Hello,

We rent transfer tooling to stamping plants, and we need a pneumatic angular clamp gripper that carries sheet metal from die to die. Our units come back oily, knocked about and worn where they bite the sheet. A fitter must be able to renew that bite on the press, with hex keys. We expect to buy 1,000 a year, at no more than €320 each.

It has to carry 4.4 kg at 3 g in all, on oiled sheet (count on friction of 0.2), with a safety factor of two. The sheet is 0.5 to 2 mm thick, and we don't want to reset or shim anything between thicknesses. We grip in the trim margin, where marks are allowed, 22 to 28 mm in from the edge; that depth must be settable. If the air fails, the sheet must stay held.

The lower die is close. With the sheet gripped, nothing may stand more than 25 mm below its underside, and with the jaws open no more than 45 mm. The upper jaw must open 45 degrees and the lower one 22.5. From the arm's face to the tips of the shut jaws we have 160 mm. The mass limit is 0.75 kg. Opening or closing may take 0.1 s.

Our tooling arm has four M4 screws on a 34 x 27 mm rectangle and two 3 mm dowels, 36 mm apart, on a line 6 mm off centre. Air is filtered, at 5 bar and never above 6, from the press's 5/2 valve through two 6 mm tubes; we stock G1/8 fittings. Some plants add a sensor, held by two M4 screws 35 mm apart, with an M5 cable clip on the upper jaw.

We assume you have the usual means of an automation maker: your own machine shop and assembly, and suppliers for castings, forgings, mouldings, sintered parts, sheet metal, heat treatment, grinding, coating and standard parts.

Regards,
Tooling rental, purchasing

---

**What the load asks of the pads**

1. *Grip: 650 N.* The sheet needs 4.4 × 9.81 × 3 × 2 = 259 N of friction. Two faces at 0.2 give 0.4 times the grip, so each pad must press with 647 N. The pads sit 40 mm from the pivot, which leaves room for the sheet's margin. Each jaw therefore needs 26 N m.

**Getting that force from a cylinder that fits the arm**

2. *Bore: 30 mm.* The arm's dowels limit it. Their holes lie 19 mm from the axis, and beside the 32 mm groove of the cylinder's retaining ring 1.5 mm of wall is left. A 32 mm bore with the same ring step would leave 0.5 mm. At 5 bar the piston pushes with 353 N, and at 6 bar with 424 N.

3. *A curved cam, not an even lever.* Over a 20 mm stroke the piston gives 353 × 0.020 = 7.1 J. Spread evenly over 67.5 degrees of total opening, that is 6 N m a jaw, or 150 N of grip. An even drive would need a 62 mm bore, which alone reaches 31 mm below the sheet. So one cam pin runs in a slot in each jaw's tail: it swings the jaws fast, then spends the last 9 mm or so on clamping. Both slots are closed, so they also open the jaws, without springs.

4. *A cam, not a toggle.* Going from 0.5 to 2 mm sheet turns a jaw by 1.5/40 rad, about 2 degrees. A toggle is strong only near its dead centre, so it would want shims. A cam's slope can be chosen along its length.

**Staying clear of the lower die**

5. *Two different jaws.* With the jaws open, the pin lies 33.5 mm from the pivot. For 45 degrees the slot must reach at least 33.5 × sin 45° + 5 = 29 mm sideways, beyond the 25 mm allowed. So only the upper jaw has the wide, bowed tail. The lower jaw's 22.5 degree slot fits a slim tail that ends 22.3 mm below the sheet.

**One setting from 0.5 to 2 mm**

6. *The lower jaw stands still and the upper one takes up the thickness.* The lower slot is radial for its last 9.6 mm, which holds the sheet's underside on the centre plane. The upper slot ends in a ramp of 3 to 7 degrees.

7. *Force balance on 1 mm sheet.* The pin stalls 17.8 mm below the pivot, so each roller carries 650 × 40/17.8 = 1,460 N. With MoS2 paste (friction 0.06), the ramp and upper roller take 197 N, the lower roller 44 N, the guides 90 N and the seals 15 N. That is 346 N against 353 N, with next to nothing spare: 2%, on a friction that I have assumed. If the grip falls short on test with fresh paste, the cam must get a flatter, longer ramp.

8. *Holding without air.* The ramp pushes back with 1,460 × 0.104 = 152 N. Friction at rest (0.07) resists with about 220 N. At the ramp's steep end I expect a ratio of 1.3.

**Carrying the side load past the rod**

9. *Rollers and sliders.* The two rollers push in opposite directions, 6.9 mm either side of the rod's axis, and would twist it. Sliders on the pin's ends take that couple in slots in the body. The pin is a bought 5 mm needle roller, and the pivot a bought 8 mm dowel.

10. *Stack in the fork.* Each tail is 5.4 mm thick, and 8.4 mm is left between them for the 8 mm driver and rod. A boss on each hub spaces the jaws. The fork is 19.4 mm wide.

11. *Jaws of case-hardened 16MnCr5.* A 9.8 mm roller at 1,460 N presses on about 5 mm of flank with 0.418 × √(1,460 × 206,000/(5 × 4.9)) = 1,460 MPa. On 0.5 mm sheet at 6 bar the pin stalls 14.9 mm below the pivot, and that becomes some 2,100 N and 1,750 MPa; the flank's life there has still to be worked out and tested. Aluminium jaws would save mass but can't bear that. The grip bends each jaw most where the thin tail meets the arm, so that root has a 4 mm radius.

**A bite that a fitter can renew**

12. *One pad for both jaws.* It has diamond teeth on one side and two cone points on the other, both 11 mm from their seat, so it can be turned without changing the closing position. One M6 screw holds it; a groove and a lip on the jaw take the drag. Both screws are standard. The lower jaw's tip is only 3.8 mm thick under the head, but it lies flat on the pad. Even at 10 kN of preload a 10 mm head over the 6.6 mm hole presses on it with 10,000/44 = 230 MPa, which the hardened steel bears, so a made screw with a larger head would only add cost.

13. *Side plates set the depth.* The sheet's edge stops on them. Slots let them slide 12 mm, which puts the edge 19.5 to 31.5 mm from the pad's centre. They also keep the pin and sliders in.

**Air and the ends of the stroke**

14. *Cylinder bored into the body.* A bought cylinder would add its own cover and joint to a tight mass. Both G1/8 ports are on the back, above the bore's end, and drillings lead to either side of the piston. Swivelling elbows point the tubes to the rear.

15. *Stops.* I set the piston at 350 mm/s, 57 ms a stroke, to leave time for valve and tubes. The opening stroke ends with the piston on a nitrile ring in the rear plug; I expect 1,400 N there, and 2,000 N unthrottled at 6 bar. When empty, closing ends on the rod bushing.

**Making 1,000 a year**

- Jaws, pads: milled, case-hardened, ground. Forging dies would have to be paid back over 1,000 of each jaw a year, and the cam flanks would still need grinding.
- Body: 7075-T6, turned, milled, drilled, hard anodised. Every duct is a straight drilling, with two balls closing the open ends.
- Side plates: laser-cut C45, hardened; one flat shape serves both sides.
- Rod, piston, plug, bushing, rollers: turned. Driver, sliders: milled.
- Rubber ring: die-cut from nitrile sheet.
- Bought: pins, seals, retaining ring, balls, elbows, check valve, label, screws.

**Assembly and service**

1. Press in the balls; fit the rod seal, then the bushing, from the rear.
2. Insert the rod, screw it into the driver, then fit the piston and its screw.
3. Fit the plug with its rubber ring, then the retaining ring.
4. Screw the pads to the jaws, and press the pivot through cheeks and jaws.
5. Insert the cam pin; add roller, slider and plate on the front, then on the back.
6. Fit the elbows and the check valve, test for leaks and grip, and apply the label.

Pads change with one screw each, on the press. The cylinder opens from the rear, off the arm. Before either job, support any sheet still held, open the jaws, shut off and vent the press's air, and vent the closing side by hand: the check valve keeps air in the cylinder even with the tubes off.

**Check against the brief**

- 4.4 kg at 3 g, factor two: to be tested. The sum just reaches 650 N, with MoS2 paste; with plain grease I expect some 460 N, a factor of 1.4. A run in press oil must set how often the paste is renewed to keep 647 N; if that is sooner than a rental ends, a fitter must renew it at the plant.
- 0.5 to 2 mm at one setting: to be tested. A double blank of more than 2 mm in all stalls the rollers before the lock and is held by air only.
- Held without air: missed for now. The lock alone should hold 1.3 times or more, which is to be tested. A shaking press may bring friction down to its moving value, and the ratio to 1.3 × 0.06/0.07 = 1.1; a double blank lacks even that. The closing port needs a pilot-operated check valve with a hand vent, which adds mass and may slow the opening. Still to be worked out are the make of valve, a branch from the opening side for its pilot air, and its room beside the other port's elbow, 26 mm away.
- Grip 22 to 28 mm in: met, 19.5 to 31.5 mm.
- Below the sheet: met without the check valve, 22.3 of 25 mm gripped and about 37 of 45 mm open. The valve goes on the lower port, 13 mm below the sheet's underside, so it must be checked to reach no more than 12 mm below that port's axis.
- Opening 45 and 22.5 degrees: met by the slots.
- Length: met, 141 of 160 mm.
- Mass: estimated at 0.65 kg without the check valve; to be weighed with it.
- 0.1 s: 57 ms of piston travel; to be tested with the check valve and the press's valve and tubes.
- Arm, air and sensor interfaces: met, with four M4 on 34 × 27 mm, two 3 mm dowel holes 36 mm apart and 6 mm off centre, G1/8 ports, two M4 35 mm apart for the sensor and an M5 for its clip. The upper jaw also has a groove for the sensor's cable.
- Renewal with hex keys: met, but the lower screw is reached from below, so the gripper must first be moved clear of the die.
- €320: not costed. Stock-cut parts, bought pins and screws, one pad and one plate shape serve it. The check valve works against it, so the whole must be costed with it before release.

Weak spots: the fork is open, so oil and dirt reach the paste and it needs renewing. If friction at rest rises to 0.1, opening may take 260 of the 328 N available. The lower jaw's root may see 500 MPa at 920 N, the most I expect at 6 bar; it needs a fatigue test. The body's air passages leave thin walls, which need a leak test: 0.6 mm at the inner ends of the port threads, toward the bore and toward the fork, and 0.8 mm at one ball's seat and outside the front duct. The elbows, with plastic bodies, stand 19 mm out from the back, open to knocks; I have yet to settle on a guard or all-metal ones.

I haven't yet built the check valve into the model that follows. I won't release it before the valve is in and the run in oil has settled the paste.

design.py (build123d, millimetres) builds the pieces and their assembly, and ends with product, the parts list, where each made piece names the folder of its shop programs. Its other words: bodies: what moves as one, the first standing still; joins: how the copies of a body hold; joints: a tree, each at 0 in the pose drawn; stops: copies that meet at the end of a range; loops: pins that close a linkage; followers: pushed along until they touch; order: each copy with the way it comes from, and how far; show: about six seconds of the product at work; stands: false if it is held, hung or bolted down; mounted: what a wall, door or bench holds; pushed: stays until it is moved on; yearly: how many are made in a year; spec: the ratings, loads, sizes and flows of such a product; drives: what moves each axis; tools: tool points with their payload; tolerances: datums, sizes and fits that matter, by piece.

FILE: design.py
"""Cam-driven pneumatic sheet gripper: 30 mm bore, a bowed 45 degree jaw and a slim 22.5 degree jaw on one pivot."""
import math

from build123d import *


# Body: z up from the rear flange, x the way the jaws open, y across the side plates
BODY_W, BODY_T, BODY_H = 42, 35, 97
CORNER_D = 54  # the turned blank breaks the four long edges
NECK_D, NECK_Z0, NECK_Z1, NECK_FILLET = 41, 10, 25, 1
SHOULDER_D, SHOULDER_DROP = 48, 2  # outside this circle both shoulders fall away as cones
FORK_W, FORK_Z, FORK_LEAD = 19.4, 40.5, 0.6
CHEEK_W, CHEEK_TOP_W, CHEEK_STEP_Z, CHEEK_WAIST_Z, CHEEK_SLOPE_Z = 36, 24, 62.5, 66.5, 87
PLATE_SCREW_X, PLATE_SCREW_Z = 11.25, (65, 80.5)
SENSOR_X, SENSOR_Z, SENSOR_THREAD = 17.5, 34.5, 7  # two M4 holes for an optional sensor
MOUNT_D, MOUNT_X, MOUNT_Y, MOUNT_THREAD = 4, 17, 13.5, 6.5  # four M4 holes for the tooling arm
DOWEL_D, DOWEL_X, DOWEL_Y, DOWEL_DEPTH = 3, 18, 6, 5  # two H7 holes for its ISO 8734 dowels, off centre so that it goes on one way only
LEAD = 0.3  # lead-in at small bores and shaft ends

# Cylinder
BORE_D, BORE_LEAD = 30, 0.6
SEAT_D = 31  # of the plug
RELIEF_D, RELIEF_Z = 30.6, 6.1  # the piston's O-ring passes the feed hole here, unsqueezed; the plug stops on the step to it
RING_Z, RING_SLOT, RING_GROOVE_D, RING_T, RING_WALL = 0.9, 0.7, 32, 0.6, 2.2  # spiral retaining ring for a 31 bore
BUSH_D, BUSH_L, BUSH_PROUD, BUSH_PRESS = 16, 4, 0.2, 0.03  # H7/s7; its proud face is the closing stop
BUSH_BAND = (-0.002, 0.016)  # s7, under and over the size as drawn
BUSH_BORE = 8.03  # the press closes it by 0.01, which leaves 0.055 round the chromed rod
SEAL_D, SEAL_H, SEAL_GROOVE = 14, 4, 4.5  # pneumatic U-cup 8 x 14 x 4
ROD_D, ROD_HOLE, ROD_PLAY = 8, 8.2, 0.06
ROD_SHOULDER_D, ROD_LEAD = 7.4, 1.8  # a cone opens the seal's lip, and the shoulder keeps the driver square
STUD_D, STUD_L, STUD_LEAD, STUD_RELIEF, STUD_FILLET = 5, 8, 0.6, (3.4, 3.5), 0.5  # M5 into the driver, behind a waisted neck that keeps the preload and spares the thread
ROD_THREAD, PISTON_SCREW_L = 8.5, 10  # blind M4 for the piston screw
ROD_RING, ROD_GROOVE_D, ROD_GROOVE_W, ROD_LAND = (6, 1), 6.4, 1.3, 0.6  # O-ring between rod and piston, squeezed 20%
PISTON_T, PISTON_PLAY, PISTON_SEAT, PISTON_LEAD = 4.5, 0.1, 2.6, 0.3
PISTON_HUB_D, PISTON_HUB_L, PISTON_HOLE = 12, 1, 4.3
PISTON_RING, PISTON_GROOVE_D, PISTON_GROOVE_W, PISTON_LAND = (26, 2), 26.5, 2.5, 1.2  # O-ring squeezed 12.5%
CSK_D, CSK_SINK = 9.2, 0.12  # ISO 10642 M4
PLUG_T, PLUG_PLAY, PLUG_HUB_D, PLUG_HUB_L = 2.5, 0.06, 26, 1  # the hub backs the whole of the shock pad's seat
PLUG_RING, PLUG_GROOVE_D, PLUG_GROOVE_W = (29, 1), 29.4, 1.3  # O-ring squeezed 20%
SHOCK_D, SHOCK_HOLE, SHOCK_T, SHOCK_SEAT_D = 24, 17, 2, 25  # the rubber bulges into its hole, round the piston's hub
SHOCK_GIVE = 0.9  # it stands so far above the plug, and gives 0.6 at full speed

# Air: two G1/8 ports (ISO 16030: 7.4 of full thread behind the tap's lead) on the back; -x closes the jaws, +x opens them
PORT_X, PORT_Z, PORT_D, PORT_PITCH = 13, 35, 9.73, 0.907
PORT_DRILL, PORT_MOUTH, PORT_THREAD, PORT_DEPTH = 8.8, 10, 8.8, 10.2
DUCT_D, DUCT_X, DUCT_Y, DUCT_Z = 2.8, 12, 13.8, 32.4  # drillings from the ports to the bore
FEED_D, FEED_Z, FEED_L = 2, 5, 13  # the cross hole above the plug
DUCTS = [(-DUCT_X, -DUCT_Y), (DUCT_X, 0)]  # where each turns down: in the front wall, and over the rod side
DUCT_BALL, FEED_BALL, BALL_PRESS = 3, 2.5, 0.03  # steel balls, pressed into reamed seats, shut the drillings
DUCT_SEAT, FEED_SEAT = 4.5, 2.5  # depths of those seats

# Cam: distances of the cam pin below the pivot
PIVOT_Z, PIVOT_D, PIVOT_L, PIVOT_PRESS = 90, 8, 32, 0.02  # ISO 8734 dowel, pressed into cheeks that are reamed undersize
CAM_PIN_D, CAM_PIN_L = 5, 34.8  # DIN 5402-3 needle roller, between the side plates
PIN_PLAY = 0.03  # both pins are bought, so it lies in the bores
PIN_SHUT, STROKE = 13.5, 20
PIN_OPEN = PIN_SHUT + STROKE
PIN_POSE, PIN_GRIP = 27.2, 17.8
SLOT_W, SLOT_OVERRUN = 10, (0.4, SHOCK_GIVE + 0.1)  # piston travel that the slots allow past each stop
# The lower jaw's lock is radial: it holds the sheet's underside on the centre plane. The upper jaw's lock is a ramp, which takes up the thickness.
# Each cam: degrees past shut at the stop, degrees of ramp there, the lock's arcs (radius, length; 0 is straight), the bend (radius, turn), the opening angle
UPPER_CAM = (0.65, 2.1, [(56, 5.5), (200, 3.3), (12, 1.1)], (6.5, 75), 45)
LOWER_CAM = (0, 0, [(0, 9.6)], (7, 86), 22.5)
ROLLER_L, ROLLER_PLAY = 5.7, 0.2  # only the flank that grips is ground, so the play lies on the other
OPEN_LASH, SHUT_LASH = 1, 0.3  # degrees that this play adds to a jaw's swing at each end
GUIDE_W, GUIDE_R, GUIDE_OVERRUN = 10, 2.2, (0.6, SHOCK_GIVE + 0.6)  # the sliders' slots, and how far they run on past each stop
SLIDER_L, SLIDER_T, SLIDER_R, SLIDER_PLAY = 12, 7.5, 1.5, 0.04
DRIVER_W, DRIVER_T, DRIVER_L, DRIVER_THREAD = 10, 8, 14.5, 9.3  # L: from its foot to the cam pin; the tap hole ends flat, under the cross hole

# Pads: teeth at z = 0, cone points at z = PAD_T; the web lies midway, so both sides stand equally far from their seat
PAD_L, PAD_W, PAD_T, PAD_LAND = 33, 16, 17, 13
PAD_GROOVE_W, PAD_WEB, PAD_FILLET = 12.6, 5, 0.5
PAD_GROOVE = (PAD_T - PAD_WEB) / 2
TOOTH_H, TEETH = 1.2, (3, 5)  # on each land, along and across the pad
TOOTH_PITCH = (PAD_L - PAD_GROOVE_W) / 2 / TEETH[0]
CONE_X, CONE_D, CONE_TIP = (PAD_L + PAD_GROOVE_W) / 4, 7.4, 0.6  # each point meets the middle tooth of the other pad's land

# Jaws, about the pivot: x outward, z toward the pad, the tail on the -y side
REACH, JAW_TOP, LIP, LIP_PLAY = 40, 51, 3, 0.05
RELIEF_R = 1.6  # under the lip, for the pad's sharp edge
JAW_FLANK, TAIL_Y, ARM_Y, TIP_Y = -9.6, -4.2, 2, 6.2
CRANK_Z = 27  # above this the tip is centred; below, a 45 degree ramp leads to the flank
UPPER_CRANK, LOWER_CRANK = (21.5, 34), (CRANK_Z - TIP_Y + ARM_Y, CRANK_Z)  # foot and top of the ramp from the arm's inner side to the tip
HUB_TOP, HUB_BACK, HUB_R, BOSS_D, BOSS_Y, JAW_CHAMFER = 7, -9, 7, 12, -0.05, 0.5
PAD_SCREW_HOLE, JAW_FILLET = 6.6, 0.5  # M6 clearance (ISO 273)
PAD_SEAT = PAD_GROOVE + PAD_WEB
UPPER_HEAD, LOWER_HEAD = (18.5, 10.8), (14.8, 14)  # where each pad screw bears, and its counterbore; the lower one is wider than the tip, so no thin walls stay beside the head
LIP_Z, SEAT_FOOT = REACH + PAD_W / 2 + LIP_PLAY, REACH - PAD_W / 2 - 1
NOSE_X, CROWN_R = 14.5, 6.4  # the bowed jaw ends in a thin nose; behind it a round crown holds the pad screw
CROWN_Z = REACH + CROWN_R + 0.6
UPPER_OUTLINE = [  # corners: x, z, radius
    (PAD_SEAT - LIP, LIP_Z, 0), (PAD_SEAT - LIP, JAW_TOP, 0), (NOSE_X, JAW_TOP, 3), (NOSE_X, CROWN_Z, 0), (23, CROWN_Z, 0), (34.5, 27.5, 30), (38.5, 4.5, 50),
    (33.5, -28.5, 15), (10, -39.5, 22), (HUB_BACK, -32.5, 13), (HUB_BACK, HUB_TOP, HUB_R), (20.5, HUB_TOP, 10), (20.5, 27, 6.5), (PAD_SEAT, SEAT_FOOT, 0), (PAD_SEAT, LIP_Z, 0)]
LOWER_OUTLINE = [
    (PAD_SEAT - LIP, LIP_Z, 0), (PAD_SEAT - LIP, JAW_TOP, 0), (LOWER_HEAD[0], JAW_TOP, 1), (17.5, 28.5, 5), (20.5, 23.5, 0), (22.5, -39.5, 7),
    (HUB_BACK, -38, 14), (HUB_BACK, HUB_TOP, HUB_R), (10, HUB_TOP, 7), (10, 25, 8), (PAD_SEAT, SEAT_FOOT - 2, 5), (PAD_SEAT, LIP_Z, 0)]
UPPER_STEP = ((20, 8), (38, -2.5))  # the line below which the tail is thin; a 45 degree ramp rises from it to the arm
LOWER_STEP = ((0, 9.5), (22, 9.5))
STEP_FILLET, CASE_TOP = 4, 14  # the grip bends a jaw most at that ramp's root, which is rounded and lies within the carburised zone
CLIP_HOLE, CLIP_THREAD = (27.5, 19.5), 6  # M5 for a sensor cable's clip
CABLE_W, CABLE_DEPTH = 6, 1.5  # the cable's groove across the bowed arm, at the foot of its ramp

# Side plates: x across, y the height above the flange
PLATE_T, PLATE_TOP, PLATE_FOOT, EAR_X, EAR_R = 3, 98.5, 33, 40, 5.5
PLATE_X = 20.5
PLATE_TONGUE = [(4.5, PLATE_FOOT, 3.5), (6.5, 42, 4), (PLATE_X, 50.5, 2)]  # it keeps the guide slot covered
PLATE_EAR = [(PLATE_X, 74, 30), (23.5, 87, 7), (EAR_X, PLATE_TOP - 2 * EAR_R - 0.2, EAR_R), (EAR_X, PLATE_TOP, EAR_R), (-PLATE_X, PLATE_TOP, EAR_R)]  # beside the bowed jaw
PLATE_SLOT_W, PLATE_TRAVEL = 5.5, 12
LABEL_W, LABEL_H, LABEL_T, LABEL_Z = 30, 7, 0.1, 29

ELBOW_STUD, ELBOW_FOOT_D, ELBOW_FOOT, ELBOW_H, ELBOW_HEAD = 4.7, 12.5, 2, 17.5, 1.5
ELBOW_D, ELBOW_STEM_D, ELBOW_AXIS, ELBOW_NECK, ELBOW_SOCKET_D, ELBOW_REACH, ELBOW_COLLAR = 10.5, 7, 11, 9.5, 12, 20.5, 2.5
TUBE_D, ELBOW_BORE = 6, 4
GASKET_BORE, GASKET_D, GASKET_T = 10, 13.5, 1  # DIN 7603 ring for G1/8

# Heights that follow
PLUG_Z = RING_Z + RING_T
SEAT_Z = RING_Z + RING_SLOT + PLUG_T
PLUG_LEAD = (SEAT_D - RELIEF_D) / 2
BUSH_Z = PLUG_Z + PLUG_T + SHOCK_GIVE + STROKE + PISTON_T
BORE_Z = BUSH_Z + BUSH_PROUD
SEAL_Z = BUSH_Z + BUSH_L + SEAL_GROOVE
PISTON_Z = BUSH_Z - PISTON_T - (PIN_POSE - PIN_SHUT)
CAM_Z = PIVOT_Z - PIN_POSE
ROD_Z = PISTON_Z + PISTON_T - PISTON_SEAT
ROD_L = CAM_Z - DRIVER_L - ROD_Z
GUIDE_L = STROKE + SLIDER_L + sum(GUIDE_OVERRUN)
GUIDE_Z = PIVOT_Z - PIN_SHUT + SLIDER_L / 2 + GUIDE_OVERRUN[0] - GUIDE_L / 2
SHOCK_Z = PLUG_T + SHOCK_GIVE - SHOCK_T
TAP_DRILL, TAP_ROOM = {4: 3.3, 5: 4.2, 6: 5}, 1.3  # a blind hole runs on so far under its thread
UP = (Align.CENTER, Align.CENTER, Align.MIN)
DOWN = (Align.CENTER, Align.CENTER, Align.MAX)
FEED_MOUTH = Plane((-DUCT_X, -BODY_T / 2, FEED_Z), z_dir=(0, 1, 0))


def rounded(corners):
    """A face through corners (x, y, radius)."""
    with BuildSketch(mode=Mode.PRIVATE) as face:
        with BuildLine():
            Polyline([c[:2] for c in corners], close=True)
        make_face()
        for x, y, radius in corners:
            if radius:
                fillet(face.vertices().sort_by_distance((x, y, 0))[0], radius)
    return face.sketch


def mirrored(half):
    return half + [(-x, y, r) for x, y, r in reversed(half)]


def section(points):
    """A half section (radius, z) to revolve about Z."""
    return Plane.XZ * rounded([(*p, 0)[:3] for p in points])


def cheek_outline():
    """The body as seen from the front."""
    return rounded(mirrored([(BODY_W / 2, 0, 0), (BODY_W / 2, CHEEK_STEP_Z, 0), (CHEEK_W / 2, CHEEK_WAIST_Z, 8), (CHEEK_W / 2, CHEEK_SLOPE_Z, 8), (CHEEK_TOP_W / 2, BODY_H, 4)]))


def fork_outline():
    """The gap between the cheeks as seen from the side, flared at its mouth."""
    return rounded(mirrored([(FORK_W / 2, FORK_Z, 0), (FORK_W / 2, BODY_H - FORK_LEAD, 0), (FORK_W / 2 + 2 * FORK_LEAD, BODY_H + FORK_LEAD, 0)]))


def cam_path(overtravel, ramp, lock, bend, opening):
    """The middle of the slot in a jaw's tail: the lock, a bend, the arc that swings the jaw, and a straight run-out."""
    shut = Vector(-ROLLER_PLAY / 2, -PIN_SHUT).rotate(Axis.Z, -overtravel)  # set over, so that the roller lies on the flank that grips
    end = Vector(0, -PIN_OPEN).rotate(Axis.Z, opening + OPEN_LASH)
    with BuildLine(mode=Mode.PRIVATE) as path:
        run = Line(shut + Vector(0, SLOT_OVERRUN[0]).rotate(Axis.Z, ramp), shut)
        for radius, length in lock:
            run = JernArc(run @ 1, run % 1, radius, math.degrees(length / radius)) if radius else Line(run @ 1, run @ 1 + (run % 1) * length)
        run = JernArc(run @ 1, run % 1, *bend)
        way = TangentArc(run @ 1, end, tangent=run % 1) % 1
        Line(end, end + way * (math.sqrt(end.dot(way) ** 2 + (PIN_OPEN + SLOT_OVERRUN[1]) ** 2 - PIN_OPEN ** 2) - end.dot(way)))
    return path.wire()


def cam_slot(cam):
    with BuildSketch(mode=Mode.PRIVATE) as slot:
        SlotArc(cam_path(*cam), SLOT_W)
    return slot.sketch


def jaw_angle(cam, pin):
    """How far a jaw is open with the cam pin that far below the pivot."""
    path, low, high = cam_path(*cam), 0, 1
    while high - low > 1e-7:
        middle = (low + high) / 2
        spot = path @ middle
        low, high = (middle, high) if spot.length < pin else (low, middle)
    return math.degrees(math.atan2(spot.X, -spot.Y))


def drilled(plane, d, depth):
    """A drilled hole along the plane's z, with its 118 degree point."""
    with BuildPart(mode=Mode.PRIVATE) as hole:
        revolve(section([(0, -1), (d / 2, -1), (d / 2, depth), (0, depth + 0.3 * d)]), Axis.Z)
    return plane.location * hole.part


def make_body():
    with BuildPart() as body:
        # The turned blank: flange, neck and block, with the bore, the ring's groove and the seats of bushing and seal
        r, bore, seat = CORNER_D / 2, BORE_D / 2, SEAT_D / 2
        revolve(section([
            (seat + LEAD, 0), (r, 0), (r, NECK_Z0 - SHOULDER_DROP), (SHOULDER_D / 2, NECK_Z0), (NECK_D / 2, NECK_Z0, NECK_FILLET),
            (NECK_D / 2, NECK_Z1, NECK_FILLET), (SHOULDER_D / 2, NECK_Z1), (r, NECK_Z1 + SHOULDER_DROP), (r, BODY_H), (0, BODY_H),
            (0, FORK_Z + 2), (ROD_HOLE / 2, FORK_Z + 2), (ROD_HOLE / 2, SEAL_Z), (SEAL_D / 2, SEAL_Z), (SEAL_D / 2, BUSH_Z + BUSH_L + LEAD),
            (SEAL_D / 2 + LEAD, BUSH_Z + BUSH_L), (BUSH_D / 2, BUSH_Z + BUSH_L), (BUSH_D / 2, BORE_Z + LEAD), (BUSH_D / 2 + LEAD, BORE_Z), (bore, BORE_Z),
            (bore, RELIEF_Z + BORE_LEAD), (RELIEF_D / 2, RELIEF_Z), (RELIEF_D / 2, SEAT_Z), (seat, SEAT_Z - PLUG_LEAD),
            (seat, RING_Z + RING_SLOT + LEAD), (seat + LEAD, RING_Z + RING_SLOT), (RING_GROOVE_D / 2, RING_Z + RING_SLOT), (RING_GROOVE_D / 2, RING_Z), (seat, RING_Z), (seat, LEAD)]), Axis.Z)
        extrude(Plane.XZ * cheek_outline(), BODY_T / 2, both=True, mode=Mode.INTERSECT)
        extrude(Plane.YZ * fork_outline(), BODY_W, both=True, mode=Mode.SUBTRACT)
        # Guide slots for the sliders, pivot bore and plate screws, through both cheeks
        with BuildSketch(Plane.XZ):
            with Locations((0, GUIDE_Z)):
                RectangleRounded(GUIDE_W, GUIDE_L, GUIDE_R)
            with Locations((0, PIVOT_Z)):
                Circle((PIVOT_D - PIVOT_PRESS) / 2)
            with Locations(*PLATE_SCREWS):
                Circle(5 / 2)
        extrude(amount=BODY_T, both=True, mode=Mode.SUBTRACT)
        chamfer([w for f in body.faces().filter_by(Plane.XZ) if abs(f.center().Y) > BODY_T / 2 - 0.01 for i in f.inner_wires() if abs(i.center().X) < GUIDE_W / 2 + 0.01 for w in i.edges()], LEAD)
        # Sensor holes and mounting holes
        for mouth, d, depth in [(Plane((x, -BODY_T / 2, SENSOR_Z), z_dir=(0, 1, 0)), 4, SENSOR_THREAD) for x in (-SENSOR_X, SENSOR_X)] + [(Plane((x, y, 0)), MOUNT_D, MOUNT_THREAD) for x, y in MOUNT_HOLES]:
            with Locations(mouth):
                Cylinder(d / 2, depth, align=UP, mode=Mode.SUBTRACT)
            add(drilled(mouth, TAP_DRILL[d], depth + TAP_ROOM), mode=Mode.SUBTRACT)
        # Dowel holes
        for x, y in DOWEL_HOLES:
            add(drilled(Plane((x, y, 0)), DOWEL_D, DOWEL_DEPTH), mode=Mode.SUBTRACT)
            with Locations((x, y, 0)):
                Cone(DOWEL_D / 2 + LEAD, DOWEL_D / 2, LEAD, align=UP, mode=Mode.SUBTRACT)
        # G1/8 ports and their drillings
        for x, end in DUCTS:
            with Locations(Plane((math.copysign(PORT_X, x), BODY_T / 2, PORT_Z), z_dir=(0, -1, 0))):
                Cylinder(PORT_D / 2, PORT_THREAD, align=UP, mode=Mode.SUBTRACT)
                Cylinder(PORT_DRILL / 2, PORT_DEPTH, align=UP, mode=Mode.SUBTRACT)
                Cone(PORT_MOUTH / 2, PORT_DRILL / 2, (PORT_MOUTH - PORT_DRILL) / 2, align=UP, mode=Mode.SUBTRACT)
            add(drilled(Plane((x, BODY_T / 2, DUCT_Z), z_dir=(0, -1, 0)), DUCT_D, BODY_T / 2 - end), mode=Mode.SUBTRACT)
            add(drilled(Plane((x, end, 0)), DUCT_D, DUCT_Z), mode=Mode.SUBTRACT)
        add(drilled(FEED_MOUTH, FEED_D, FEED_L), mode=Mode.SUBTRACT)
        # Reamed seats of the two sealing balls
        for mouth, d, depth in ((Plane((-DUCT_X, -DUCT_Y, 0)), DUCT_BALL, DUCT_SEAT), (FEED_MOUTH, FEED_BALL, FEED_SEAT)):
            with Locations(mouth):
                Cylinder((d - BALL_PRESS) / 2, depth, align=UP, mode=Mode.SUBTRACT)
    return body.part


def jaw_outline(corners):
    with BuildSketch(mode=Mode.PRIVATE) as face:
        add(rounded(corners))
        with Locations((PAD_SEAT, LIP_Z - RELIEF_R)):
            Circle(RELIEF_R, mode=Mode.SUBTRACT)
    return face.sketch


def jaw_blank(outline, cam, crank, step, head):
    """What both jaws share: the cranked arm, the thin tail with its cam slot, the hub and the pad screw's hole."""
    with BuildPart(mode=Mode.PRIVATE) as jaw:
        extrude(Plane.XZ.offset(-JAW_FLANK) * jaw_outline(outline), TIP_Y - JAW_FLANK, dir=(0, 1, 0))
        chamfer([e for e in jaw.faces().sort_by(Axis.Y)[0].edges() if e.bounding_box().min.Z < CRANK_Z], JAW_CHAMFER)
        with BuildSketch(Plane.YZ):
            Polygon((-TIP_Y, CRANK_Z), (-TIP_Y, 60), (-20, 60), (-20, CRANK_Z + TIP_Y - 20), align=None)
            Polygon((ARM_Y, -60), (20, -60), (20, crank[1]), (TIP_Y, crank[1]), (ARM_Y, crank[0]), align=None)
        extrude(amount=60, both=True, mode=Mode.SUBTRACT)
        (x0, z0), (x1, z1) = step
        across = Plane((x0, 0, z0), x_dir=(0, 1, 0), z_dir=(x1 - x0, 0, z1 - z0))
        with BuildSketch(across):
            add(rounded([(TAIL_Y, 0, STEP_FILLET), (TAIL_Y, -80, 0), (ARM_Y, -80, 0), (ARM_Y, ARM_Y - TAIL_Y, 0)]))
        extrude(amount=80, both=True, mode=Mode.SUBTRACT)
        with Locations(Plane((0, TAIL_Y, 0), z_dir=(0, 1, 0))):
            Cylinder(BOSS_D / 2, BOSS_Y - TAIL_Y, align=UP)
        fillet(jaw.edges(Select.LAST).filter_by(GeomType.CIRCLE).filter_by(lambda e: e.is_closed).sort_by(Axis.Y)[0], JAW_FILLET)
        extrude(Plane.XZ * cam_slot(cam), -JAW_FLANK + 1, mode=Mode.SUBTRACT, dir=(0, -1, 0))
        chamfer(jaw.faces().sort_by(Axis.Y)[0].inner_wires().edges(), LEAD)
        with Locations(Plane.XZ):
            Cylinder((PIVOT_D + PIN_PLAY) / 2, 40, mode=Mode.SUBTRACT)
        chamfer(jaw.edges(Select.LAST).filter_by(GeomType.CIRCLE).filter_by(lambda e: e.is_closed and e.radius < PIVOT_D / 2 + LEAD), LEAD)
        # The seat's edges are broken, to lead into the pad's groove and clear its corners
        with BuildSketch(Plane.XY.offset(SEAT_FOOT)):
            with Locations((PAD_SEAT, -TIP_Y), (PAD_SEAT, TIP_Y)):
                RegularPolygon(PAD_FILLET, 4)
        extrude(amount=LIP_Z - RELIEF_R - SEAT_FOOT, mode=Mode.SUBTRACT)
        floor, radius = head[0], head[1] / 2
        with BuildSketch(Plane.XY.offset(REACH)):
            add(rounded([(0, 0, 0), (40, 0, 0), (40, radius, 0), (floor, radius, JAW_FILLET), (floor, PAD_SCREW_HOLE / 2, 0), (0, PAD_SCREW_HOLE / 2, 0)]))
        revolve(axis=Axis((0, 0, REACH), (1, 0, 0)), mode=Mode.SUBTRACT)
    return jaw.part


def make_upper_jaw():
    with BuildPart() as jaw:
        add(jaw_blank(UPPER_OUTLINE, UPPER_CAM, UPPER_CRANK, UPPER_STEP, UPPER_HEAD))
        with BuildSketch(Plane.XY.offset(REACH)):
            add(rounded([(NOSE_X, CROWN_R, JAW_FILLET), (40, CROWN_R, 0), (40, 15, 0), (NOSE_X, 15, 0)]))
        revolve(axis=Axis((0, 0, REACH), (1, 0, 0)), revolution_arc=180, mode=Mode.SUBTRACT)
        with Locations((0, ARM_Y, UPPER_CRANK[0])):
            Box(80, 2 * CABLE_DEPTH, CABLE_W, align=DOWN, mode=Mode.SUBTRACT)
        mouth = Plane((CLIP_HOLE[0], JAW_FLANK, CLIP_HOLE[1]), z_dir=(0, 1, 0))
        with Locations(mouth):
            Cylinder(5 / 2, CLIP_THREAD, align=UP, mode=Mode.SUBTRACT)
        add(drilled(mouth, TAP_DRILL[5], CLIP_THREAD + TAP_ROOM), mode=Mode.SUBTRACT)
    return jaw.part


def make_lower_jaw():
    with BuildPart() as jaw:
        add(jaw_blank(LOWER_OUTLINE, LOWER_CAM, LOWER_CRANK, LOWER_STEP, LOWER_HEAD))
    return jaw.part


def make_pad():
    with BuildPart() as pad:
        Box(PAD_L, PAD_W, PAD_LAND, align=UP)
        # Diamond teeth: crossed 90 degree grooves
        for plane, lands, teeth in zip((Plane.XZ, Plane.YZ), (2, 1), TEETH):
            with BuildSketch(plane):
                with GridLocations(2 * CONE_X, 1, lands, 1), GridLocations(TOOTH_PITCH, 1, teeth + 1, 1):
                    Polygon((-TOOTH_H, 0), (TOOTH_H, 0), (0, TOOTH_H), align=None)
            extrude(amount=PAD_L, both=True, mode=Mode.SUBTRACT)
        # A groove on each side straddles the jaw's tip, so the pad goes on either way round
        with BuildSketch(Plane.XZ):
            with Locations((0, PAD_GROOVE - PAD_T / 2), (0, PAD_GROOVE + PAD_WEB + PAD_T / 2)):
                RectangleRounded(PAD_GROOVE_W, PAD_T, PAD_FILLET)
        extrude(amount=PAD_W, both=True, mode=Mode.SUBTRACT)
        cone_h = (CONE_D - CONE_TIP) / 2
        with Locations((-CONE_X, 0, PAD_LAND), (CONE_X, 0, PAD_LAND)):
            Cylinder(CONE_D / 2, PAD_T - PAD_LAND - cone_h, align=UP)
        with Locations((-CONE_X, 0, PAD_T), (CONE_X, 0, PAD_T)):
            Cone(CONE_D / 2, CONE_TIP / 2, cone_h, align=DOWN)
        Cylinder(6 / 2, PAD_T, align=UP, mode=Mode.SUBTRACT)
    return pad.part


def make_side_plate():
    low, high = PLATE_SCREW_Z[0] - PLATE_TRAVEL, PLATE_SCREW_Z[1]
    with BuildPart() as plate:
        with BuildSketch():
            add(rounded(PLATE_TONGUE + PLATE_EAR + mirrored(PLATE_TONGUE)[len(PLATE_TONGUE):]))
            with Locations(*[(x, (low + high) / 2) for x in (-PLATE_SCREW_X, PLATE_SCREW_X)]):
                SlotCenterToCenter(high - low, PLATE_SLOT_W, rotation=90, mode=Mode.SUBTRACT)
        extrude(amount=PLATE_T)
    return plate.part


def make_cam_roller():
    with BuildPart() as roller:
        Cylinder((SLOT_W - ROLLER_PLAY) / 2, ROLLER_L, align=UP)
        Hole((CAM_PIN_D + PIN_PLAY) / 2)
        chamfer(roller.edges().filter_by(GeomType.CIRCLE), LEAD)
    return roller.part


def make_slider():
    with BuildPart() as slider:
        with BuildSketch():
            RectangleRounded(GUIDE_W - SLIDER_PLAY, SLIDER_L, SLIDER_R)
            Circle((CAM_PIN_D + PIN_PLAY) / 2, mode=Mode.SUBTRACT)
        extrude(amount=SLIDER_T)
        chamfer(slider.faces().filter_by(Plane.XY).edges(), LEAD)
    return slider.part


def driver_outline():
    return rounded(mirrored([(DRIVER_W / 2, -DRIVER_L, 0), (DRIVER_W / 2, DRIVER_W / 2, DRIVER_W / 2 - 0.5)]))


def make_driver():
    with BuildPart() as driver:
        extrude(Plane.XZ * driver_outline(), DRIVER_T / 2, both=True)
        with Locations(Plane.XZ):
            Cylinder((CAM_PIN_D + PIN_PLAY) / 2, DRIVER_T, mode=Mode.SUBTRACT)
        chamfer(driver.edges().filter_by(GeomType.CIRCLE).filter_by(lambda e: e.is_closed), LEAD)
        foot = Plane((0, 0, -DRIVER_L))
        with Locations(foot):
            Cylinder(STUD_D / 2, DRIVER_THREAD, align=UP, mode=Mode.SUBTRACT)
            Cylinder(TAP_DRILL[STUD_D] / 2, DRIVER_THREAD + TAP_ROOM, align=UP, mode=Mode.SUBTRACT)
    return driver.part


def make_rod():
    """Solid: a blind thread and an O-ring at the piston, a stud at the driver."""
    r, groove, stud, relief = (ROD_D - ROD_PLAY) / 2, ROD_GROOVE_D / 2, STUD_D / 2, STUD_RELIEF[0] / 2
    with BuildPart() as rod:
        revolve(section([(0, 0), (r - LEAD, 0), (r, LEAD), (r, ROD_LAND), (groove, ROD_LAND), (groove, ROD_LAND + ROD_GROOVE_W), (r, ROD_LAND + ROD_GROOVE_W),
                         (r, ROD_L - ROD_LEAD), (ROD_SHOULDER_D / 2, ROD_L), (relief, ROD_L, STUD_FILLET), (relief, ROD_L + STUD_RELIEF[1], STUD_FILLET), (stud, ROD_L + STUD_RELIEF[1]),
                         (stud, ROD_L + STUD_L - STUD_LEAD), (stud - STUD_LEAD, ROD_L + STUD_L), (0, ROD_L + STUD_L)]), Axis.Z)
        Cylinder(4 / 2, ROD_THREAD, align=UP, mode=Mode.SUBTRACT)
        add(drilled(Plane.XY, TAP_DRILL[4], ROD_THREAD + TAP_ROOM), mode=Mode.SUBTRACT)
    return rod.part


def make_piston():
    r, groove, hub = (BORE_D - PISTON_PLAY) / 2, PISTON_GROOVE_D / 2, PISTON_HUB_D / 2
    low, high = PISTON_LAND, PISTON_LAND + PISTON_GROOVE_W
    with BuildPart() as piston:
        revolve(section([(CSK_D / 2, -PISTON_HUB_L), (hub, -PISTON_HUB_L), (hub, 0), (r - PISTON_LEAD, 0), (r, PISTON_LEAD), (r, low), (groove, low), (groove, high),
                         (r, high), (r, PISTON_T - PISTON_LEAD), (r - PISTON_LEAD, PISTON_T), (ROD_D / 2 + LEAD, PISTON_T), (ROD_D / 2, PISTON_T - LEAD),
                         (ROD_D / 2, PISTON_T - PISTON_SEAT), (PISTON_HOLE / 2, PISTON_T - PISTON_SEAT), (PISTON_HOLE / 2, (CSK_D - PISTON_HOLE) / 2 - PISTON_HUB_L)]), Axis.Z)
    return piston.part


def make_rod_bushing():
    with BuildPart() as bush:
        Cylinder((BUSH_D + BUSH_PRESS) / 2, BUSH_L, align=UP)
        Hole(BUSH_BORE / 2)
        chamfer(bush.edges().filter_by(GeomType.CIRCLE), LEAD)
    return bush.part


def make_plug():
    """The shock pad lies in its inner face, whose rim stops the piston before the cam slots end."""
    r, groove, land, seat = (SEAT_D - PLUG_PLAY) / 2, PLUG_GROOVE_D / 2, (PLUG_T - PLUG_GROOVE_W) / 2, SHOCK_SEAT_D / 2
    with BuildPart() as plug:
        revolve(section([(0, -PLUG_HUB_L), (PLUG_HUB_D / 2 - LEAD, -PLUG_HUB_L), (PLUG_HUB_D / 2, LEAD - PLUG_HUB_L), (PLUG_HUB_D / 2, 0), (r, 0), (r, land), (groove, land),
                         (groove, PLUG_T - land), (r, PLUG_T - land), (r, PLUG_T - PLUG_LEAD), (r - PLUG_LEAD, PLUG_T),
                         (seat + LEAD, PLUG_T), (seat, PLUG_T - LEAD), (seat, SHOCK_Z), (0, SHOCK_Z)]), Axis.Z)
    return plug.part


def make_shock_pad():
    with BuildPart() as pad:
        Cylinder(SHOCK_D / 2, SHOCK_T, align=UP)
        Hole(SHOCK_HOLE / 2)
    return pad.part


# Bought parts
def cap_screw(d, length, head_d, head_h, key):
    with BuildPart() as screw:
        Cylinder(head_d / 2, head_h, align=UP)
        chamfer(screw.faces().sort_by(Axis.Z)[-1].edges(), 0.08 * d)
        Cylinder(d / 2, length, align=DOWN)
        chamfer(screw.faces().sort_by(Axis.Z)[0].edges(), 0.6)
        with BuildSketch(Plane.XY.offset(head_h)):
            RegularPolygon(key / 2, 6, major_radius=False)
        extrude(amount=-0.55 * head_h, mode=Mode.SUBTRACT)
    return screw.part


def make_pivot_pin():
    """ISO 8734: a 15 degree lead at z = 0, and a rounded end."""
    r, lead = PIVOT_D / 2, 0.2 * PIVOT_D
    with BuildPart() as pin:
        revolve(section([(0, 0), (r - lead * math.tan(math.radians(15)), 0), (r, lead), (r, PIVOT_L, 0.6), (0, PIVOT_L)]), Axis.Z)
    return pin.part


def make_cam_pin():
    with BuildPart() as pin:
        Cylinder(CAM_PIN_D / 2, CAM_PIN_L)
        fillet(pin.edges().filter_by(GeomType.CIRCLE), 0.5)
    return pin.part


def make_piston_screw():
    """ISO 10642 M4."""
    with BuildPart() as screw:
        revolve(section([(0, 0), (0, -PISTON_SCREW_L), (1.6, -PISTON_SCREW_L), (2, 0.4 - PISTON_SCREW_L), (2, -2.48), (4.48, 0)]), Axis.Z)
        with BuildSketch():
            RegularPolygon(2.5 / 2, 6, major_radius=False)
        extrude(amount=-1.76, mode=Mode.SUBTRACT)
    return screw.part


def o_ring(bore, cord):
    with BuildPart() as ring:
        Torus((bore + cord) / 2, cord / 2)
    return ring.part


def ball(d):
    with BuildPart() as part:
        Sphere(d / 2)
    return part.part


def make_rod_seal():
    """U-cup: its heel on z = 0, its lips toward the pressure."""
    r, w, h = (ROD_D - ROD_PLAY) / 2, (SEAL_D - ROD_D + ROD_PLAY) / 2, SEAL_H
    with BuildPart() as seal:
        revolve(section([(r + w * u, h * v) for u, v in [(0.5, 0.55), (0.3, 1), (0.12, 1), (0, 0.82), (0.05, 0.4), (0.02, 0.06), (0.07, 0),
                                                         (0.93, 0), (0.98, 0.06), (0.95, 0.4), (1, 0.82), (0.88, 1), (0.7, 1)]]), Axis.Z)
    return seal.part


def make_retaining_ring():
    """A single-turn spiral ring, sprung into its groove."""
    with BuildPart() as ring:
        with BuildSketch():
            Circle(RING_GROOVE_D / 2)
            Circle(RING_GROOVE_D / 2 - RING_WALL, mode=Mode.SUBTRACT)
            Rectangle(4, RING_GROOVE_D, align=(Align.CENTER, Align.MIN), mode=Mode.SUBTRACT)
        extrude(amount=RING_T)
    return ring.part


ELBOW_OUT = Plane((0, 0, ELBOW_AXIS), z_dir=(1, 0, 0))


def make_elbow_stud():
    with BuildPart() as stud:
        with Locations((0, 0, GASKET_T)):
            Cylinder(PORT_D / 2, ELBOW_STUD + GASKET_T, align=DOWN)
            Cylinder(ELBOW_FOOT_D / 2, ELBOW_FOOT - GASKET_T, align=UP)
        Cylinder(ELBOW_STEM_D / 2, ELBOW_H + ELBOW_HEAD, align=UP)
        with Locations((0, 0, ELBOW_H)):
            Cylinder(ELBOW_D / 2, ELBOW_HEAD, align=UP)
        ends = stud.faces().filter_by(Plane.XY).sort_by(Axis.Z)
        chamfer(ends[0].edges() + ends[-1].edges(), 0.5)
        with BuildSketch(Plane.XY.offset(ELBOW_H + ELBOW_HEAD)):
            RegularPolygon(4 / 2, 6, major_radius=False)
        extrude(amount=-3, mode=Mode.SUBTRACT)
        with Locations((0, 0, ELBOW_AXIS + ELBOW_BORE / 2 + 0.5)):
            Cylinder(ELBOW_BORE / 2 + 0.3, 30, align=DOWN, mode=Mode.SUBTRACT)
        with Locations(ELBOW_OUT):
            Cylinder(ELBOW_BORE / 2, ELBOW_D, align=UP, mode=Mode.SUBTRACT)
    return stud.part


def make_elbow_gasket():
    with BuildPart() as gasket:
        Cylinder(GASKET_D / 2, GASKET_T, align=UP)
        Hole(GASKET_BORE / 2)
    return gasket.part


def make_elbow_body():
    with BuildPart() as body:
        with Locations(ELBOW_OUT.offset(ELBOW_NECK - 1.5)):
            Cylinder(ELBOW_SOCKET_D / 2, ELBOW_REACH - ELBOW_COLLAR - ELBOW_NECK + 1.5, align=UP)
        chamfer(body.faces().sort_by(Axis.X)[0].edges(), 1.5)
        chamfer(body.faces().sort_by(Axis.X)[-1].edges(), 0.5)
        with Locations(ELBOW_OUT):
            Cylinder(ELBOW_D / 2 - 1, ELBOW_NECK, align=UP)
        with Locations((0, 0, ELBOW_FOOT)):
            Cylinder(ELBOW_D / 2, ELBOW_H - ELBOW_FOOT, align=UP)
        Cylinder(ELBOW_STEM_D / 2, 60, mode=Mode.SUBTRACT)
        with Locations(ELBOW_OUT):
            Cylinder(ELBOW_BORE / 2, ELBOW_REACH, align=UP, mode=Mode.SUBTRACT)
        with Locations(ELBOW_OUT.offset(ELBOW_REACH)):
            Cylinder(TUBE_D / 2 + 0.1, 14, align=DOWN, mode=Mode.SUBTRACT)
            Cylinder(TUBE_D / 2 + 1.05, ELBOW_COLLAR + 6, align=DOWN, mode=Mode.SUBTRACT)
        with Locations(ELBOW_OUT.offset(ELBOW_REACH - ELBOW_COLLAR - 3.5)):
            Cylinder(TUBE_D / 2 + 1.55, 2.5, align=DOWN, mode=Mode.SUBTRACT)
    return body.part


def make_elbow_collar():
    with BuildPart() as collar:
        with Locations(ELBOW_OUT.offset(ELBOW_REACH)):
            Cylinder(ELBOW_SOCKET_D / 2 - 0.3, ELBOW_COLLAR - 1.1, align=DOWN)
            Cylinder(TUBE_D / 2 + 1, ELBOW_COLLAR + 4.5, align=DOWN)
        chamfer(collar.faces().sort_by(Axis.X)[-1].edges(), LEAD)
        with Locations(ELBOW_OUT.offset(ELBOW_REACH - ELBOW_COLLAR - 3.5)):
            Cone(TUBE_D / 2 + 1, TUBE_D / 2 + 1.5, 1, align=DOWN)
        with Locations(ELBOW_OUT):
            Cylinder(TUBE_D / 2 + 0.1, 2 * ELBOW_REACH, align=UP, mode=Mode.SUBTRACT)
    return collar.part


def make_label():
    with BuildPart() as label:
        extrude(rounded(mirrored([(LABEL_W / 2, -LABEL_H / 2, 0.5), (LABEL_W / 2, LABEL_H / 2, 2.5)])), LABEL_T, dir=(0, 0, 1))
    return label.part

PLATE_SCREWS = [(x, z) for x in (-PLATE_SCREW_X, PLATE_SCREW_X) for z in PLATE_SCREW_Z]
MOUNT_HOLES = [(x, y) for x in (-MOUNT_X, MOUNT_X) for y in (-MOUNT_Y, MOUNT_Y)]
DOWEL_HOLES = [(x, DOWEL_Y) for x in (-DOWEL_X, DOWEL_X)]
UPPER_POSE, LOWER_POSE = jaw_angle(UPPER_CAM, PIN_POSE), jaw_angle(LOWER_CAM, PIN_POSE)

if __name__ == "__main__":
    sides = [Rot(0, 0, 0), Rot(0, 0, 180)]  # front, back
    upper = Pos(0, 0, PIVOT_Z) * Rot(0, UPPER_POSE, 0)
    lower = Pos(0, 0, PIVOT_Z) * sides[1] * Rot(0, LOWER_POSE, 0)
    outward, inward = (Plane((0, 0, REACH), x_dir=(0, 1, 0), z_dir=(x, 0, 0)).location for x in (1, -1))
    across = Rot(90, 0, 0)  # a piece's z points to the front
    ports = [Plane((x, BODY_T / 2, PORT_Z), x_dir=(0, 0, -1), z_dir=(0, 1, 0)).location for x in (-PORT_X, PORT_X)]
    pad, plate, roller, slider, plate_screw = make_pad(), make_side_plate(), make_cam_roller(), make_slider(), cap_screw(5, 10, 8.5, 5, 4)
    stud, gasket, elbow, collar = make_elbow_stud(), make_elbow_gasket(), make_elbow_body(), make_elbow_collar()
    assembly = Compound(children=[
        Location() * make_body(),  # Body-1
        upper * make_upper_jaw(),  # Upper jaw-1
        lower * make_lower_jaw(),  # Lower jaw-1
        upper * Pos(PAD_T, 0, 0) * inward * pad,  # Pad-1
        lower * outward * pad,  # Pad-2
        upper * Pos(UPPER_HEAD[0], 0, 0) * outward * cap_screw(6, 16, 10, 6, 5),  # Upper pad screw-1
        lower * Pos(LOWER_HEAD[0], 0, 0) * outward * cap_screw(6, 10, 10, 6, 5),  # Lower pad screw-1
        *[Pos(0, y, 0) * across * plate for y in (-BODY_T / 2, BODY_T / 2 + PLATE_T)],  # Side plate
        *[side * Pos(x, -BODY_T / 2 - PLATE_T, z) * across * plate_screw for side in sides for x, z in PLATE_SCREWS],  # Plate screw
        Pos(0, PIVOT_L / 2, PIVOT_Z) * across * make_pivot_pin(),  # Pivot pin-1
        Pos(0, 0, CAM_Z) * across * make_cam_pin(),  # Cam pin-1
        *[side * Pos(0, -DRIVER_T / 2 - 0.05, CAM_Z) * across * roller for side in sides],  # Cam roller
        *[side * Pos(0, -FORK_W / 2 - 0.1, CAM_Z) * across * slider for side in sides],  # Slider
        Pos(0, 0, CAM_Z) * make_driver(),  # Driver-1
        Pos(0, 0, ROD_Z) * make_rod(),  # Rod-1
        Pos(0, 0, ROD_Z + ROD_LAND + ROD_GROOVE_W / 2) * o_ring(*ROD_RING),  # Rod O-ring-1
        Pos(0, 0, PISTON_Z) * make_piston(),  # Piston-1
        Pos(0, 0, PISTON_Z + PISTON_LAND + PISTON_GROOVE_W / 2) * o_ring(*PISTON_RING),  # Piston seal-1
        Pos(0, 0, PISTON_Z - PISTON_HUB_L + CSK_SINK) * Rot(180, 0, 0) * make_piston_screw(),  # Piston screw-1
        Pos(0, 0, SEAL_Z) * Rot(180, 0, 0) * make_rod_seal(),  # Rod seal-1
        Pos(0, 0, BUSH_Z) * make_rod_bushing(),  # Rod bushing-1
        Pos(0, 0, PLUG_Z) * make_plug(),  # Plug-1
        Pos(0, 0, PLUG_Z + PLUG_T / 2) * o_ring(*PLUG_RING),  # Plug seal-1
        Pos(0, 0, PLUG_Z + SHOCK_Z) * make_shock_pad(),  # Shock pad-1
        Pos(0, 0, RING_Z) * make_retaining_ring(),  # Retaining ring-1
        Pos(-DUCT_X, -DUCT_Y, DUCT_BALL / 2 + 0.1) * ball(DUCT_BALL),  # Duct ball-1
        FEED_MOUTH.location * Pos(0, 0, FEED_BALL / 2) * ball(FEED_BALL),  # Feed ball-1
        *[port * stud for port in ports],  # Elbow stud
        *[port * gasket for port in ports],  # Elbow gasket
        *[port * elbow for port in ports],  # Elbow body
        *[port * collar for port in ports],  # Elbow collar
        Pos(0, -BODY_T / 2, LABEL_Z) * across * make_label(),  # Label-1
    ])

ELBOW = "push-in banjo elbow G1/8, 6 mm tube, swivelling, 10 bar"
BORE_AREA = math.pi * BORE_D ** 2 / 4
# The cam is greased with MoS2 paste (friction 0.06, 0.07 at rest). With all play (0.3 at the pads) and spring (0.45) taken up, sheet of 0.5 to 2 mm
# stalls the piston on the lock, 1.4 to 8.7 mm short of its stop. 5 bar then gives 650 to 780 N at each pad, friction holds 1.3 to 2.3 times what the
# grip pushes back, and opening takes 150 of the 328 N at hand (215 after closing at 6 bar). With plain grease (0.1) the grip falls to some 460 N.
GRIP, GRIP_MOST = 650, 920  # N on the lock: the least at 5 bar, and on the thickest sheet at 6 bar
UPPER_OUT, LOWER_OUT = ([side * math.cos(math.radians(a)), 0, -math.sin(math.radians(a))] for side, a in ((1, UPPER_POSE), (-1, LOWER_POSE)))
PLATE_SCREW_COPIES = [f"Plate screw-{n}" for n in range(1, 9)]
product = {
    "name": "Cam-driven pneumatic sheet gripper",
    "yearly": 1000,
    "pieces": {
        "Body": {"folder": "body", "material": "aluminium 7075-T6", "finish": "black anodised",
                 "threads": [{"male": False, "d": PORT_D, "pitch": PORT_PITCH, "from": [x, BODY_T / 2, PORT_Z], "to": [x, BODY_T / 2 - PORT_THREAD, PORT_Z]} for x in (-PORT_X, PORT_X)]},
        "Upper jaw": {"folder": "upper_jaw", "material": "case-hardening steel 16MnCr5", "finish": "blackened steel"},
        "Lower jaw": {"folder": "lower_jaw", "material": "case-hardening steel 16MnCr5", "finish": "blackened steel"},
        "Pad": {"folder": "pad", "material": "case-hardening steel 16MnCr5", "finish": "blackened steel",
                "threads": [{"male": False, "d": 6, "pitch": 1, "from": [0, 0, PAD_GROOVE], "to": [0, 0, PAD_GROOVE + PAD_WEB]}]},
        "Side plate": {"folder": "side_plate", "material": "steel C45", "finish": "blackened steel"},
        "Pivot pin": {"bought": "hardened dowel pin 8 m6 x 32, steel, ISO 8734", "material": "hardened steel, 60 HRC", "finish": "ground steel", "grams": 12.5},
        "Cam pin": {"bought": "needle roller 5 x 34.8, G2, DIN 5402-3, hardened and ground", "material": "hardened steel, 60 HRC", "finish": "ground steel", "grams": 5.3},
        "Cam roller": {"folder": "cam_roller", "material": "bearing steel 100Cr6", "finish": "ground steel"},
        "Slider": {"folder": "slider", "material": "alloy steel 42CrMo4", "finish": "ground steel"},
        "Driver": {"folder": "driver", "material": "alloy steel 42CrMo4", "finish": "blackened steel",
                   "threads": [{"male": False, "d": STUD_D, "pitch": 0.8, "from": [0, 0, -DRIVER_L], "to": [0, 0, DRIVER_THREAD - DRIVER_L]}]},
        "Rod": {"folder": "rod", "material": "alloy steel 42CrMo4", "finish": "chrome",
                "threads": [{"male": True, "d": STUD_D, "pitch": 0.8, "from": [0, 0, ROD_L + STUD_RELIEF[1]], "to": [0, 0, ROD_L + STUD_L]}]},
        "Piston": {"folder": "piston", "material": "aluminium 6061-T6", "finish": "aluminium"},
        "Rod bushing": {"folder": "rod_bushing", "material": "phosphor bronze", "finish": "bronze"},
        "Plug": {"folder": "plug", "material": "aluminium 7075-T6", "finish": "black anodised"},
        "Shock pad": {"folder": "shock_pad", "material": "rubber NBR", "finish": "black rubber"},
        "Upper pad screw": {"bought": "ISO4762 M6x16", "finish": "blackened steel"},
        "Lower pad screw": {"bought": "ISO4762 M6x10", "finish": "blackened steel"},
        "Plate screw": {"bought": "ISO4762 M5x10", "finish": "blackened steel"},
        "Piston screw": {"bought": "ISO10642 M4x10", "finish": "blackened steel"},
        "Piston seal": {"bought": "ORING 26x2", "material": "rubber NBR"},
        "Rod O-ring": {"bought": "ORING 6x1", "material": "rubber NBR"},
        "Plug seal": {"bought": "ORING 29x1", "material": "rubber NBR"},
        "Rod seal": {"bought": "pneumatic rod seal 8 x 14 x 4, low-friction nitrile u-cup, 80 Shore A, 16 bar", "material": "rubber NBR", "finish": "black rubber", "grams": 0.4},
        "Retaining ring": {"bought": "spiral retaining ring (bore circlip) 31 x 0.6, groove 32 x 0.7", "material": "spring steel", "finish": "blackened spring steel", "grams": 0.9},
        "Duct ball": {"bought": "BALL 3"},
        "Feed ball": {"bought": "BALL 2.5"},
        "Elbow stud": {"bought": ELBOW, "material": "brass", "finish": "nickel", "grams": 8,
                       "threads": [{"male": True, "d": PORT_D, "pitch": PORT_PITCH, "from": [0, 0, 0], "to": [0, 0, -ELBOW_STUD]}]},
        "Elbow gasket": {"bought": "flat sealing ring DIN 7603 10 x 13.5 x 1, aluminium, for G1/8", "material": "aluminium", "finish": "aluminium", "grams": 0.17},
        "Elbow body": {"bought": ELBOW, "material": "pbt", "finish": "black plastic", "grams": 2.5},
        "Elbow collar": {"bought": ELBOW, "material": "pom", "finish": "light grey plastic", "grams": 0.3},
        "Label": {"bought": "self-adhesive polyester label 30 x 7", "material": "PET", "finish": "white plastic", "grams": 0.03},
    },
    "tolerances": {"Rod bushing": {"features": [{"at": [(BUSH_D + BUSH_PRESS) / 2, 0, BUSH_L / 2], "size": list(BUSH_BAND)}]}},
    "bodies": {
        "frame": ["Body-1"],
        "piston": ["Piston-1", "Piston seal-1", "Piston screw-1", "Rod-1", "Rod O-ring-1", "Driver-1", "Cam pin-1"],
        "front slider": ["Slider-1"],
        "back slider": ["Slider-2"],
        "upper roller": ["Cam roller-1"],
        "lower roller": ["Cam roller-2"],
        "upper jaw": ["Upper jaw-1", "Pad-1", "Upper pad screw-1"],
        "lower jaw": ["Lower jaw-1", "Pad-2", "Lower pad screw-1"],
    },
    "joins": [["Rod bushing-1", "Body-1", "press"], ["Duct ball-1", "Body-1", "press"], ["Feed ball-1", "Body-1", "press"], ["Pivot pin-1", "Body-1", "press"],
              ["Retaining ring-1", "Body-1", "snap"], ["Shock pad-1", "Plug-1", "glue"], ["Label-1", "Body-1", "glue"]],
    "joints": [
        {"name": "piston", "type": "slide", "on": "frame", "moves": "piston", "at": [0, 0, PISTON_Z], "axis": [0, 0, 1], "range": [PIN_POSE - PIN_OPEN, PIN_POSE - PIN_SHUT]},
        *[{"name": name, "type": "slide", "on": "frame", "moves": name, "at": [0, 0, CAM_Z], "axis": [0, 0, 1], "range": [PIN_POSE - PIN_OPEN, PIN_POSE - PIN_SHUT]} for name in ("front slider", "back slider")],
        {"name": "upper roller", "type": "hinge", "on": "piston", "moves": "upper roller", "at": [0, 0, CAM_Z], "axis": [0, 1, 0]},
        {"name": "lower roller", "type": "hinge", "on": "piston", "moves": "lower roller", "at": [0, 0, CAM_Z], "axis": [0, 1, 0]},
        {"name": "upper jaw", "type": "hinge", "on": "frame", "moves": "upper jaw", "at": [0, 0, PIVOT_Z], "axis": [0, 1, 0], "range": [-UPPER_POSE - UPPER_CAM[0] - SHUT_LASH, UPPER_CAM[-1] - UPPER_POSE + OPEN_LASH]},
        {"name": "lower jaw", "type": "hinge", "on": "frame", "moves": "lower jaw", "at": [0, 0, PIVOT_Z], "axis": [0, -1, 0], "range": [-LOWER_POSE - SHUT_LASH, LOWER_CAM[-1] - LOWER_POSE + OPEN_LASH]},
    ],
    "loops": [{"between": ["piston", name], "at": [0, 0, CAM_Z], "axis": [0, 1, 0]} for name in ("front slider", "back slider")],
    # No spring: each closed slot drives its jaw both ways
    "followers": [{"joint": "upper jaw", "between": ["Upper jaw-1", "Cam roller-1"], "pushed": True},
                  {"joint": "lower jaw", "between": ["Lower jaw-1", "Cam roller-2"], "pushed": True}],
    # With no sheet the pads meet 2.6 mm before the closing stop; play and spring take up the rest, at some 190 N
    "stops": [{"joint": "piston", "at": PIN_POSE - PIN_OPEN, "between": ["Piston-1", "Shock pad-1"]},
              {"joint": "piston", "at": PIN_POSE - PIN_SHUT, "between": ["Piston-1", "Rod bushing-1"]}],
    # Supply: filtered air, 5 bar (6 at most), from the press's 5/2 valve through two 6 mm tubes; nothing electric is fitted
    # Rated on the closing stroke, before some 15 N of seal friction; the rod side gives 328 N
    "drives": [{"joint": "piston", "by": ["Body-1", "Piston-1"], "rated": round(0.5 * BORE_AREA), "peak": round(0.6 * BORE_AREA), "speed": 350}],
    "tools": [{"on": "Pad-2", "at": [0, 0, PIVOT_Z + REACH], "payload_kg": 4.4}],
    "stands": False,
    "mounted": ["Body-1"],
    "spec": {
        "grams": 650,
        "mates": [["Body-1", "G1/8"], ["Body-1", "M4"]],
        "work": [{"drive": "piston", "by": "fluid", "out": "upper jaw", "travel": UPPER_CAM[-1], "newtons": GRIP * REACH, "rated": round(0.5 * BORE_AREA)}],
        "loads": [{"in": "Body-1", "bar": 6},
                  {"on": "Pad-1", "newtons": GRIP_MOST, "way": UPPER_OUT, "at": [REACH * math.sin(math.radians(UPPER_POSE)), 0, PIVOT_Z + REACH]},
                  {"on": "Pad-2", "newtons": GRIP_MOST, "way": LOWER_OUT, "at": [-REACH * math.sin(math.radians(LOWER_POSE)), 0, PIVOT_Z + REACH]}],
        "flows": [{"of": "air", "bar": 6, "in": [-PORT_X, BODY_T / 2 + ELBOW_AXIS, PORT_Z - ELBOW_REACH + 1], "out": [0, 0, PISTON_Z - 2], "bore": 2},
                  {"of": "air", "bar": 6, "in": [PORT_X, BODY_T / 2 + ELBOW_AXIS, PORT_Z - ELBOW_REACH + 1], "out": [0, BORE_D / 3, BORE_Z - 2], "bore": 2}],
    },
    "order": [
        {"put": ["Body-1"]},
        {"put": ["Duct ball-1"], "from": [0, 0, -1], "travel": 10},
        {"put": ["Feed ball-1"], "from": [0, -1, 0], "travel": 10},
        {"put": ["Rod seal-1"], "from": [0, 0, -1], "travel": 45},
        {"put": ["Rod bushing-1"], "from": [0, 0, -1], "travel": 40},
        {"group": "rod", "steps": [{"put": ["Rod-1"]}, {"put": ["Rod O-ring-1"], "from": [0, 0, -1], "travel": 10}]},
        {"put": ["@rod"], "from": [0, 0, -1], "travel": 60},
        # The driver is held by its flats: a stud setter in the rod's M4 thread tightens the rod to 4 N m, and the piston screw follows with 2.5 N m
        {"put": ["Driver-1"], "from": [0, 0, 1], "travel": 55},
        {"group": "piston", "steps": [{"put": ["Piston-1"]}, {"put": ["Piston seal-1"], "from": [0, 0, -1], "travel": 10}]},
        {"put": ["@piston"], "from": [0, 0, -1], "travel": 20},
        {"put": ["Piston screw-1"], "from": [0, 0, -1], "travel": 25},
        {"group": "plug", "steps": [{"put": ["Plug-1"]}, {"put": ["Plug seal-1"], "from": [0, 0, 1], "travel": 10}, {"put": ["Shock pad-1"], "from": [0, 0, 1], "travel": 10}]},
        {"put": ["@plug"], "from": [0, 0, -1], "travel": 12},
        {"put": ["Retaining ring-1"], "from": [0, 0, -1], "travel": 10},
        {"group": "upper jaw", "steps": [{"put": ["Upper jaw-1"]}, {"put": ["Pad-1"], "from": [-v for v in UPPER_OUT], "travel": 15}, {"put": ["Upper pad screw-1"], "from": UPPER_OUT, "travel": 30}]},
        {"put": ["@upper jaw"], "from": [1, 0, 0], "travel": 45},
        {"group": "lower jaw", "steps": [{"put": ["Lower jaw-1"]}, {"put": ["Pad-2"], "from": [-v for v in LOWER_OUT], "travel": 15}, {"put": ["Lower pad screw-1"], "from": LOWER_OUT, "travel": 20}]},
        {"put": ["@lower jaw"], "from": [-1, 0, 0], "travel": 45},
        # The pivot pin is started in the front cheek, which holds it, and is pressed on through one jaw after the other
        {"put": ["Pivot pin-1"], "from": [0, -1, 0], "travel": 40},
        # The body lies on its back, and the cam pin stands on the bench; the front is closed before it is turned over
        {"put": ["Cam pin-1"], "from": [0, -1, 0], "travel": 40},
        {"put": ["Cam roller-1"], "from": [0, -1, 0], "travel": 20},
        {"put": ["Slider-1"], "from": [0, -1, 0], "travel": 15},
        {"put": ["Side plate-1"], "from": [0, -1, 0], "travel": 15},
        {"put": PLATE_SCREW_COPIES[:4], "from": [0, -1, 0], "travel": 15},
        {"put": ["Cam roller-2"], "from": [0, 1, 0], "travel": 20},
        {"put": ["Slider-2"], "from": [0, 1, 0], "travel": 15},
        {"put": ["Side plate-2"], "from": [0, 1, 0], "travel": 15},
        {"put": PLATE_SCREW_COPIES[4:], "from": [0, 1, 0], "travel": 15},
        {"put": ["Elbow gasket-1"], "from": [0, 1, 0], "travel": 10},
        {"put": ["Elbow stud-1", "Elbow body-1", "Elbow collar-1"], "from": [0, 1, 0], "travel": 15},
        {"put": ["Elbow gasket-2"], "from": [0, 1, 0], "travel": 10},
        {"put": ["Elbow stud-2", "Elbow body-2", "Elbow collar-2"], "from": [0, 1, 0], "travel": 15},
        {"put": ["Label-1"], "from": [0, -1, 0], "travel": 10},
    ],
    "show": [{"move": {"piston": PIN_POSE - PIN_OPEN}, "seconds": 2, "steady": True}, {"move": {"piston": 0}, "seconds": 2, "steady": True},
             {"move": {"piston": PIN_POSE - PIN_GRIP}, "seconds": 1.2, "steady": True}, {"move": {"piston": 0}, "seconds": 1.2, "steady": True}],
}
